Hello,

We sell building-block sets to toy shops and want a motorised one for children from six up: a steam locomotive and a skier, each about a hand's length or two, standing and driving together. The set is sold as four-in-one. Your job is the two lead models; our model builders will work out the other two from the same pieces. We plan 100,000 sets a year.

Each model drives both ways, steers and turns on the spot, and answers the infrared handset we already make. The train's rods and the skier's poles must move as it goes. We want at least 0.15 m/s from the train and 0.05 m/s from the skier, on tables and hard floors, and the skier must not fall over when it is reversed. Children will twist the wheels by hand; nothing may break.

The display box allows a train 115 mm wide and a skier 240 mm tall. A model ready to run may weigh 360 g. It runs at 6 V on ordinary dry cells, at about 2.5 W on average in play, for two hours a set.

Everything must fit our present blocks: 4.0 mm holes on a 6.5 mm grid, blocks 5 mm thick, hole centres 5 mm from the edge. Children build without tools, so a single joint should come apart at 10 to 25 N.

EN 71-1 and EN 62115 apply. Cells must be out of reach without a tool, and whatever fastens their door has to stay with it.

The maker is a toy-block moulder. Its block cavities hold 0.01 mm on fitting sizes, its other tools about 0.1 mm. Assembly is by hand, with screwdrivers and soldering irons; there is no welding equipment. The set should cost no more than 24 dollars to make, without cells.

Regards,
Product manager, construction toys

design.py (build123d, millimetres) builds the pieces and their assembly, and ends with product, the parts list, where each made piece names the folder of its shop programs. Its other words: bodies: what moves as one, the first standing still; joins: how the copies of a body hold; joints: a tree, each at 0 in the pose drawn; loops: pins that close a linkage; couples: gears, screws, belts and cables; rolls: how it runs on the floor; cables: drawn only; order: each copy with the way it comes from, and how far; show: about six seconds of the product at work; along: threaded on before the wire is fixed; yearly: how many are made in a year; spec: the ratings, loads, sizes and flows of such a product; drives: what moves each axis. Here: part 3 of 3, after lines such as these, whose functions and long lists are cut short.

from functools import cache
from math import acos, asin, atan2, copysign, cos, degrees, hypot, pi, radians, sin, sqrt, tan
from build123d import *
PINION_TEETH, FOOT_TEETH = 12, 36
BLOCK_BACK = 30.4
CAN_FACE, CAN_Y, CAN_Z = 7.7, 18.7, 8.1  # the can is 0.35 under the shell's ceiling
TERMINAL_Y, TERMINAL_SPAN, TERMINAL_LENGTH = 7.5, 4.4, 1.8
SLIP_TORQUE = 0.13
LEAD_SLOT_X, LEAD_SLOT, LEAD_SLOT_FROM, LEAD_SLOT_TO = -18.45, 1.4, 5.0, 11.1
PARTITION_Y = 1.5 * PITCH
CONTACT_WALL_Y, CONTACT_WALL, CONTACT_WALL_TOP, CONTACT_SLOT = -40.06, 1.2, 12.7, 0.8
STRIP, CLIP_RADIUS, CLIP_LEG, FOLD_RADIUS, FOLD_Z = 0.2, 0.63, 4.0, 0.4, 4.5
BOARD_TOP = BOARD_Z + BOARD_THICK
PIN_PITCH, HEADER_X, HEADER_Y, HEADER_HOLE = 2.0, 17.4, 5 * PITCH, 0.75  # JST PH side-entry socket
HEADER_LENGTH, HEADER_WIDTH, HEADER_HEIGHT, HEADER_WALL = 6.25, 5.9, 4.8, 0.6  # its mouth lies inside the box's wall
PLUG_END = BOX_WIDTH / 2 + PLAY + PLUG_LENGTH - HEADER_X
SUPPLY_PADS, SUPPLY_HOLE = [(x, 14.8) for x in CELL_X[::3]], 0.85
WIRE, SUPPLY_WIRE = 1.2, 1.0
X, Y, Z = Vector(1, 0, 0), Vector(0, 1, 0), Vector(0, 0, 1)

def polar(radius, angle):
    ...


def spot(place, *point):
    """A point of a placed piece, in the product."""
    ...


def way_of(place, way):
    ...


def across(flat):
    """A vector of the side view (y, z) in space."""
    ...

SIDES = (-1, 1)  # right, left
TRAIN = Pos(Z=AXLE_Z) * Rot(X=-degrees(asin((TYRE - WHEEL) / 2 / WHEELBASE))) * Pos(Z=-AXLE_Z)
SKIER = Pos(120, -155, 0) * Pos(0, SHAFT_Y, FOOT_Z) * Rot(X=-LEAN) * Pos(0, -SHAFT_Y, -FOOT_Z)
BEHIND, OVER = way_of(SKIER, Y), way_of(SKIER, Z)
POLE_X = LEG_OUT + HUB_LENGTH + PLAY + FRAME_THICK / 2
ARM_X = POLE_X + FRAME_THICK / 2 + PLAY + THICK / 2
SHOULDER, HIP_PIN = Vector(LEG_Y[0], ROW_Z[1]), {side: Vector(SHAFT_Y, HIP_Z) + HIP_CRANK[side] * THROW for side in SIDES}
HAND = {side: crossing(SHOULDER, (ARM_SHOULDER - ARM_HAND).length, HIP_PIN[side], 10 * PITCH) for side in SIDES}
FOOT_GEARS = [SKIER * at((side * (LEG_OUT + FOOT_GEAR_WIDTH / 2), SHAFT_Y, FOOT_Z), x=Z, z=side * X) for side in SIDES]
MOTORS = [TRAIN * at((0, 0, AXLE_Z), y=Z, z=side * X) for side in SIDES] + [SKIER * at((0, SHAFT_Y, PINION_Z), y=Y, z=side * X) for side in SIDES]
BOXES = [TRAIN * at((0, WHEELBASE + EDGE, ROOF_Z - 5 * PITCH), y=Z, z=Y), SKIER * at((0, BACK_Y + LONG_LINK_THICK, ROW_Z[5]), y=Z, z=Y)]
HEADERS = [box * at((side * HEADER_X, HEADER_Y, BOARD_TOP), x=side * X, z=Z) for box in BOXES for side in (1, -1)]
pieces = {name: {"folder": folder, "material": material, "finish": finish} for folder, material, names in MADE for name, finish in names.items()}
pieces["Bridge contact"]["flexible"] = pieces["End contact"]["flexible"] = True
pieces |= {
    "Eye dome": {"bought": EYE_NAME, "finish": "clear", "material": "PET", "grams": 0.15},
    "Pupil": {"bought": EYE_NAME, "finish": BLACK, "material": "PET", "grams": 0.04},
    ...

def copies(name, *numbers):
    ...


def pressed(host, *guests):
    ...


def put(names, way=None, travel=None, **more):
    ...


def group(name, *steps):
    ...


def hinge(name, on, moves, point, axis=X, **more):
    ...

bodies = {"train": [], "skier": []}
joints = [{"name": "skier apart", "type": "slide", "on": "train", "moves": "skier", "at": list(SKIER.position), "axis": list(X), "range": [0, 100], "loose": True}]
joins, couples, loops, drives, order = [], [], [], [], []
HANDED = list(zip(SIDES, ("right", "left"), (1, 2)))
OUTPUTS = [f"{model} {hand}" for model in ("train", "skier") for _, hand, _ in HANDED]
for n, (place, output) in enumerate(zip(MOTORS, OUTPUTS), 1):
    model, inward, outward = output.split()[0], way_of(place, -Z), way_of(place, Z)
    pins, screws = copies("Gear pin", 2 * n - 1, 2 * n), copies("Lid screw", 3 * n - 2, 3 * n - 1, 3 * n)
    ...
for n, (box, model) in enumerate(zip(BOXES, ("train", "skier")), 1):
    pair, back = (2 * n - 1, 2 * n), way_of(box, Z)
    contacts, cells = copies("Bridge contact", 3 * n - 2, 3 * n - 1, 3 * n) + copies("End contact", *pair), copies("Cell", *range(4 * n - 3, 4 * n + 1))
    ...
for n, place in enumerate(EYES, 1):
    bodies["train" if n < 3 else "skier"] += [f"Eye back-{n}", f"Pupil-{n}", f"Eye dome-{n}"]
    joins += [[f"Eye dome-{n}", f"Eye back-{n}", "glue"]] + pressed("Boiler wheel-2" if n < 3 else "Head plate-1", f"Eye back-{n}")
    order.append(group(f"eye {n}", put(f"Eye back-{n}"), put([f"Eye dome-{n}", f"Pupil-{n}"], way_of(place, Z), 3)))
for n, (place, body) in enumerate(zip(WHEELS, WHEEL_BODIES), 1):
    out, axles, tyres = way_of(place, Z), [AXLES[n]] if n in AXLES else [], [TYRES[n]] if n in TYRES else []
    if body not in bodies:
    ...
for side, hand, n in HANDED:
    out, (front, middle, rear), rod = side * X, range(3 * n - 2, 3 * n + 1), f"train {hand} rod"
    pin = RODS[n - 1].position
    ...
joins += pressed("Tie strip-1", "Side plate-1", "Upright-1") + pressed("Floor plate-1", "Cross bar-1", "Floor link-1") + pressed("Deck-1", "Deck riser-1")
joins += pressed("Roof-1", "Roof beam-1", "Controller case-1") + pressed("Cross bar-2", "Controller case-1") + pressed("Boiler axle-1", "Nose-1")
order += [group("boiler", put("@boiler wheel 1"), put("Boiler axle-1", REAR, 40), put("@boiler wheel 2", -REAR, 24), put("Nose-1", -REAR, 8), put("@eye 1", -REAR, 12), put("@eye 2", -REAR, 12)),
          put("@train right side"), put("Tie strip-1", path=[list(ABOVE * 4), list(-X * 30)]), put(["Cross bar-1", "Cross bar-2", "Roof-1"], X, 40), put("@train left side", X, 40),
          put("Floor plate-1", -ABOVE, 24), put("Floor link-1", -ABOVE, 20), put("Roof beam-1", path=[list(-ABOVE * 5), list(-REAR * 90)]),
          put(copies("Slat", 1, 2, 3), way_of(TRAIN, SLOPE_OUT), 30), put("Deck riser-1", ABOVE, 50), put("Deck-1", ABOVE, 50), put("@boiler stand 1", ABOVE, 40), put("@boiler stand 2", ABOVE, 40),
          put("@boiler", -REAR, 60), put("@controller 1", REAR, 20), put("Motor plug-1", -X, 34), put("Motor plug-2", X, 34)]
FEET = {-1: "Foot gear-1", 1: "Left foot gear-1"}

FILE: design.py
for side, hand, n in HANDED:
    out, pair, name = side * X, (2 * n - 1, 2 * n), f"skier {hand}"
    adapters, spacers = copies("Motor adapter", *pair), copies("Shoulder spacer", *pair)
    bodies["skier"] += [*[f"{piece}-{n}" for piece in ("Leg", "Calf bar", "Ski", "Tail adapter", "Tail skid", "Chest plate", "Back link", "Cap side", "Shoulder pin", "Shoulder bush")],
                        *adapters, *spacers]
    bodies[f"{name} output"].append(f"Pinion-{n}")
    bodies |= {f"{name} foot": [FEET[side]], f"{name} pole": [f"Pole-{n}"], f"{name} arm": [f"Arm-{n}", f"Hand pin-{n}", f"Hand bush-{n}"]}
    joints += [hinge(f"{name} foot", "skier", f"{name} foot", FOOT_GEARS[n - 1].position),
               hinge(f"{name} pole", "skier hip", f"{name} pole", spot(SKIER, across(HIP_PIN[side]) + out * POLE_X)),
               hinge(f"{name} shoulder", "skier", f"{name} arm", spot(SKIER, across(SHOULDER) + out * ARM_X))]
    loops.append({"between": [f"{name} pole", f"{name} arm"], "at": list(spot(SKIER, across(HAND[side]) + out * POLE_X)), "axis": list(X)})
    couples.append({"follows": f"{name} drive", "drive": f"{name} foot", "ratio": -FOOT_TEETH / PINION_TEETH, "between": [f"Pinion-{n}", FEET[side]]})
    for held in adapters:
        joins += pressed(held, f"Leg-{n}", f"Calf bar-{n}", f"Motor shell-{n + 2}")
    joins += pressed(f"Leg-{n}", f"Ski-{n}", f"Chest plate-{n}", "Back plate-1") + pressed(f"Ski-{n}", f"Tail adapter-{n}", "Ski spacer-1") + pressed(f"Tail adapter-{n}", f"Tail skid-{n}")
    joins += pressed(f"Output shaft-{n + 2}", f"Pinion-{n}") + pressed(f"Hand pin-{n}", f"Arm-{n}", f"Hand bush-{n}")
    joins += pressed(f"Chest plate-{n}", *copies("Chest bar", 1, 2, 3), "Neck plate-1") + pressed(f"Shoulder pin-{n}", f"Leg-{n}", *spacers, f"Shoulder bush-{n}")
    joins += pressed(f"Back link-{n}", "Back plate-1", "Controller case-2") + pressed(f"Cap side-{n}", "Head plate-1", "Cap bar-1")
    order += [group(f"{name} ski", put(f"Ski-{n}"), put(f"Tail adapter-{n}", -OVER, 6), put(f"Tail skid-{n}", -OVER, 6)),
              group(f"{name} leg", put(f"Leg-{n}"), put(f"Shoulder pin-{n}", -out, 40), put(adapters, -out, 6), put(f"Calf bar-{n}", out, 8), put(f"@motor block {n + 2}", -out, 8),
                    put(f"@{name} ski", -out, 30), put(f"Pinion-{n}", out, 20)),
              group(f"{name} arm", put(f"Arm-{n}"), put(f"Hand pin-{n}", out, 18), put(f"Pole-{n}", -out, 14), put(f"Hand bush-{n}", -out, 12))]
# Foot shaft and hip axle each run in both legs. Only the right hip wheel has a tyre: the right pinion works both poles.
bodies["skier right foot"] += ["Foot shaft-1", *copies("Foot bush", 1, 2)]
joins += pressed("Foot shaft-1", "Foot gear-1", *copies("Foot bush", 1, 2))
couples.append({"follows": "skier hip", "drive": "skier right drive", "between": ["Tyre-3", "Pinion-1"], "friction": True})
bodies["skier"] += [*copies("Chest bar", 1, 2, 3), "Nose-2",
                    *[f"{piece}-1" for piece in ("Ski spacer", "Chest strip", "Back plate", "Neck plate", "Head plate", "Cap band", "Cap bar", "Cap strip", "Cap link", "Cap peak", "Nose pin")]]
joins += pressed("Chest strip-1", *copies("Chest bar", 1, 2, 3), "Neck plate-1") + pressed("Head plate-1", "Neck plate-1", "Cap band-1", "Nose pin-1") + pressed("Nose pin-1", "Nose-2")
joins += pressed("Cap strip-1", "Cap bar-1", "Cap link-1") + pressed("Cap link-1", "Cap peak-1")
order += [group("chest", put("Chest bar-2"), put(["Chest plate-1", "Chest strip-1", "Chest plate-2"], BEHIND, 8), put(copies("Chest bar", 1, 3), -BEHIND, 6)),
          group("cap", put("Cap bar-1"), put("Cap strip-1", -BEHIND, 6), put("Cap link-1", -BEHIND, 6), put("Cap peak-1", -BEHIND, 6)),
          group("head", put("Head plate-1"), put("Cap band-1", OVER, 6), put("Cap side-1", -X, 6), put("@cap", X, 42), put("Cap side-2", X, 6),
                put("Nose pin-1", BEHIND, 12), put("Nose-2", -BEHIND, 16), put("@eye 3", -BEHIND, 18), put("@eye 4", -BEHIND, 18)),
          group("foot shaft", put("Foot shaft-1"), put("Left foot gear-1", -X, 80)),
          group("skier", put("@skier left leg"), put("@foot shaft", X, 80), put("Foot bush-2", -X, 70), put("Foot bush-1", -X, 30), put("Ski spacer-1", -X, 20), put("@skier right leg", -X, 44),
                put("Foot gear-1", -X, 16), put("@wheel 7", -X, 80), put("@wheel 8", X, 16), put("@chest", -BEHIND, 80), put("Back plate-1", BEHIND, 60),
                put(copies("Back link", 1, 2), BEHIND, 56), put("@controller 2", BEHIND, 50),
                put("Neck plate-1", OVER, 12), put("@head", OVER, 10),
                *[step for side, hand, n in HANDED for step in (
                    put(f"Shoulder spacer-{2 * n - 1}", side * X, 34), put(f"Shoulder spacer-{2 * n}", side * X, 26), put(f"@skier {hand} arm", side * X, 30),
                    put([f"Shoulder bush-{n}", f"Crank bush-{n + 6}"], side * X, 24), put(f"Motor plug-{n + 2}", side * X, 42))]),
          put("@skier", X, 30)]


# ---------------------------------------------------------------- wiring
def cable(body, finish, points, first, last, diameter=WIRE):
    legs = [(b - a).normalized() for a, b in zip(points, points[1:])]
    ways = [first, *[(a + b).normalized() for a, b in zip(legs, legs[1:])], last]
    return {"d": diameter, "finish": finish, "through": [[body, list(point), list(way)] for point, way in zip(points, ways)]}


def lead(n, finishes, route):
    """Two wires from plug n to the tags of motor n; each point of the route has the way in which they lie side by side."""
    header, motor, model = HEADERS[n - 1], MOTORS[n - 1], OUTPUTS[n - 1].split()[0]
    stand, sense = (SKIER, -1) if model == "skier" else (TRAIN, 1)
    wires = []
    for k, finish in zip((1, -1), finishes):
        start = spot(header, PLUG_END, k * SIDES[(n - 1) % 2] * -PIN_PITCH / 2, HEADER_HEIGHT / 2)
        ends = [spot(motor, LEAD_SLOT_X, y, CAN_Z + sense * k * TERMINAL_SPAN / 2) for y in (BLOCK_BACK + 0.3, CAN_Y + TERMINAL_Y + 0.8)]
        points = [start, *[spot(stand, *(Vector(point) + beside * k * WIRE / 2)) for point, beside in route], *ends]
        wires.append(cable(model, finish, points, way_of(header, X), way_of(motor, -Y)))
        wires[-1]["through"][-2][2] = list(way_of(motor, -Y))
    return wires


def supply(n):
    """From the two end contacts to their pads on the board."""
    box, model = BOXES[n - 1], ("train", "skier")[n - 1]
    clip, bend = PARTITION_Y + CLIP_RADIUS + STRIP, CONTACT_WALL_TOP - BOARD_TOP
    arc = [polar(bend, angle) for angle in (90, 45)]
    return [cable(model, finish, [*[spot(box, x, clip + p.X, BOARD_TOP + p.Y) for p in arc], spot(box, x, y, BOARD_TOP)], way_of(box, Y), way_of(box, -Z), SUPPLY_WIRE)
            for (x, y), finish in zip(SUPPLY_PADS, ("red rubber", "black rubber"))]


RED_GREY, DARK = ("#d8362e rubber", "#9a9a9e rubber"), ("#5a1a16 rubber", "black rubber")
# Rails: VBAT, 6 V from four AAA cells in series, 1.6 A with both motors stalled, through resettable fuse F1 and transistors Q9 and Q10,
# which slide switch SW1 turns on and which block reversed cells; +3V3, 10 mA, from regulator U1, for microcontroller U2, infrared
# receiver U3 and lamp D1.
# Right motor: bridge Q5 to Q8, resettable fuse F2, socket J1, right plug and lead. Left motor: bridge Q1 to Q4, F3, socket J2, left plug and lead.
# The red wire is on pin 2 of every plug, and a kit's two blocks have it on opposite tags. The skier's foot gears turn against their
# pinions, so there the two blocks change sides, and one command drives and steers both models alike
# F2 and F3 hold 0.3 A and trip by 0.6 A: a motor draws 0.27 A at its running torque, and 0.7 to 0.8 A when a hand stalls it.
# The microcontroller ramps each start, stop and reversal over 0.3 s, which asks 0.7 m/s2 at most of a skier that tips at 1.0.
# There is no brake, encoder or stop button: the bridges open when commands cease, the worms hold, and SW1 cuts everything.
cables = [
    *lead(1, RED_GREY, [((-39, 55, 80), Z), ((-35, 44, 75), Z), ((-25, 34, 73), Z), ((-7, 31, 72), Z), ((3, 28, 64), X), ((-6, 20, 56), -X)]),
    *lead(2, RED_GREY[::-1], [((39, 55, 81), Z), ((34, 43, 76), Z), ((21, 35, 77), Z), ((-12, 34, 78), Z), ((-27, 28, 75), Z), ((-29, 21, 71), Z),
                              ((-18, 9, 68), Z), ((-3, 3, 63), Z), ((6, 2, 57), X), ((8, -5, 53), 2 * X), ((8, -14, 53.3), 3.5 * X), ((8, -17.3, 52.2), 3.5 * X)]),
    *lead(3, DARK, [((-40, 43, 156), Y), ((-35, 38, 165), Y), ((-27, 31, 168), Y), ((-23, 26, 160), Y), ((-19, 22, 145), Y), ((-14, 21, 110), Y), ((-13, 26, 84), X),
                    ((-11, 35, 70), X), ((-9, 50, 70), X), ((-8, 60, 60), X), ((-8, 62, 36), X)]),
    *lead(4, DARK[::-1], [((40, 42, 156), Y), ((36, 37, 163), Y), ((27, 31, 160), Y), ((21, 24, 150), Y), ((17, 21, 140), Y), ((14, 21, 110), Y), ((13, 26, 84), -X),
                          ((15, 35, 71), -X), ((21, 56, 72), -X), ((15, 61, 68), -X)]),
    *supply(1), *supply(2),
]

product = {
    "name": "Four-in-one motorised building block toy kit: train and skier robot",
    "yearly": 100000,
    "pieces": pieces,
    "bodies": bodies,
    "joins": joins,
    "joints": joints,
    "loops": loops,
    "couples": couples,
    "drives": drives,
    "rolls": {"along": list(-Y), "wheels": [["train right drive", "Tyre-1"], ["train left drive", "Tyre-2"], ["skier right foot", "Foot gear-1"], ["skier left foot", "Left foot gear-1"]]},
    "cables": cables,
    "order": order,
    "show": [{"move": {"roll": 130}, "seconds": 3, "steady": True}, {"move": {"roll": 0}, "seconds": 3, "steady": True}],
    "spec": {"grams": 640, "volts": 6, "watts": 2.5, "run_hours": 2, "use": "toy",
             "loads": [{"joint": f"{output} drive", "newton_metres": SLIP_TORQUE} for output in OUTPUTS]},
}
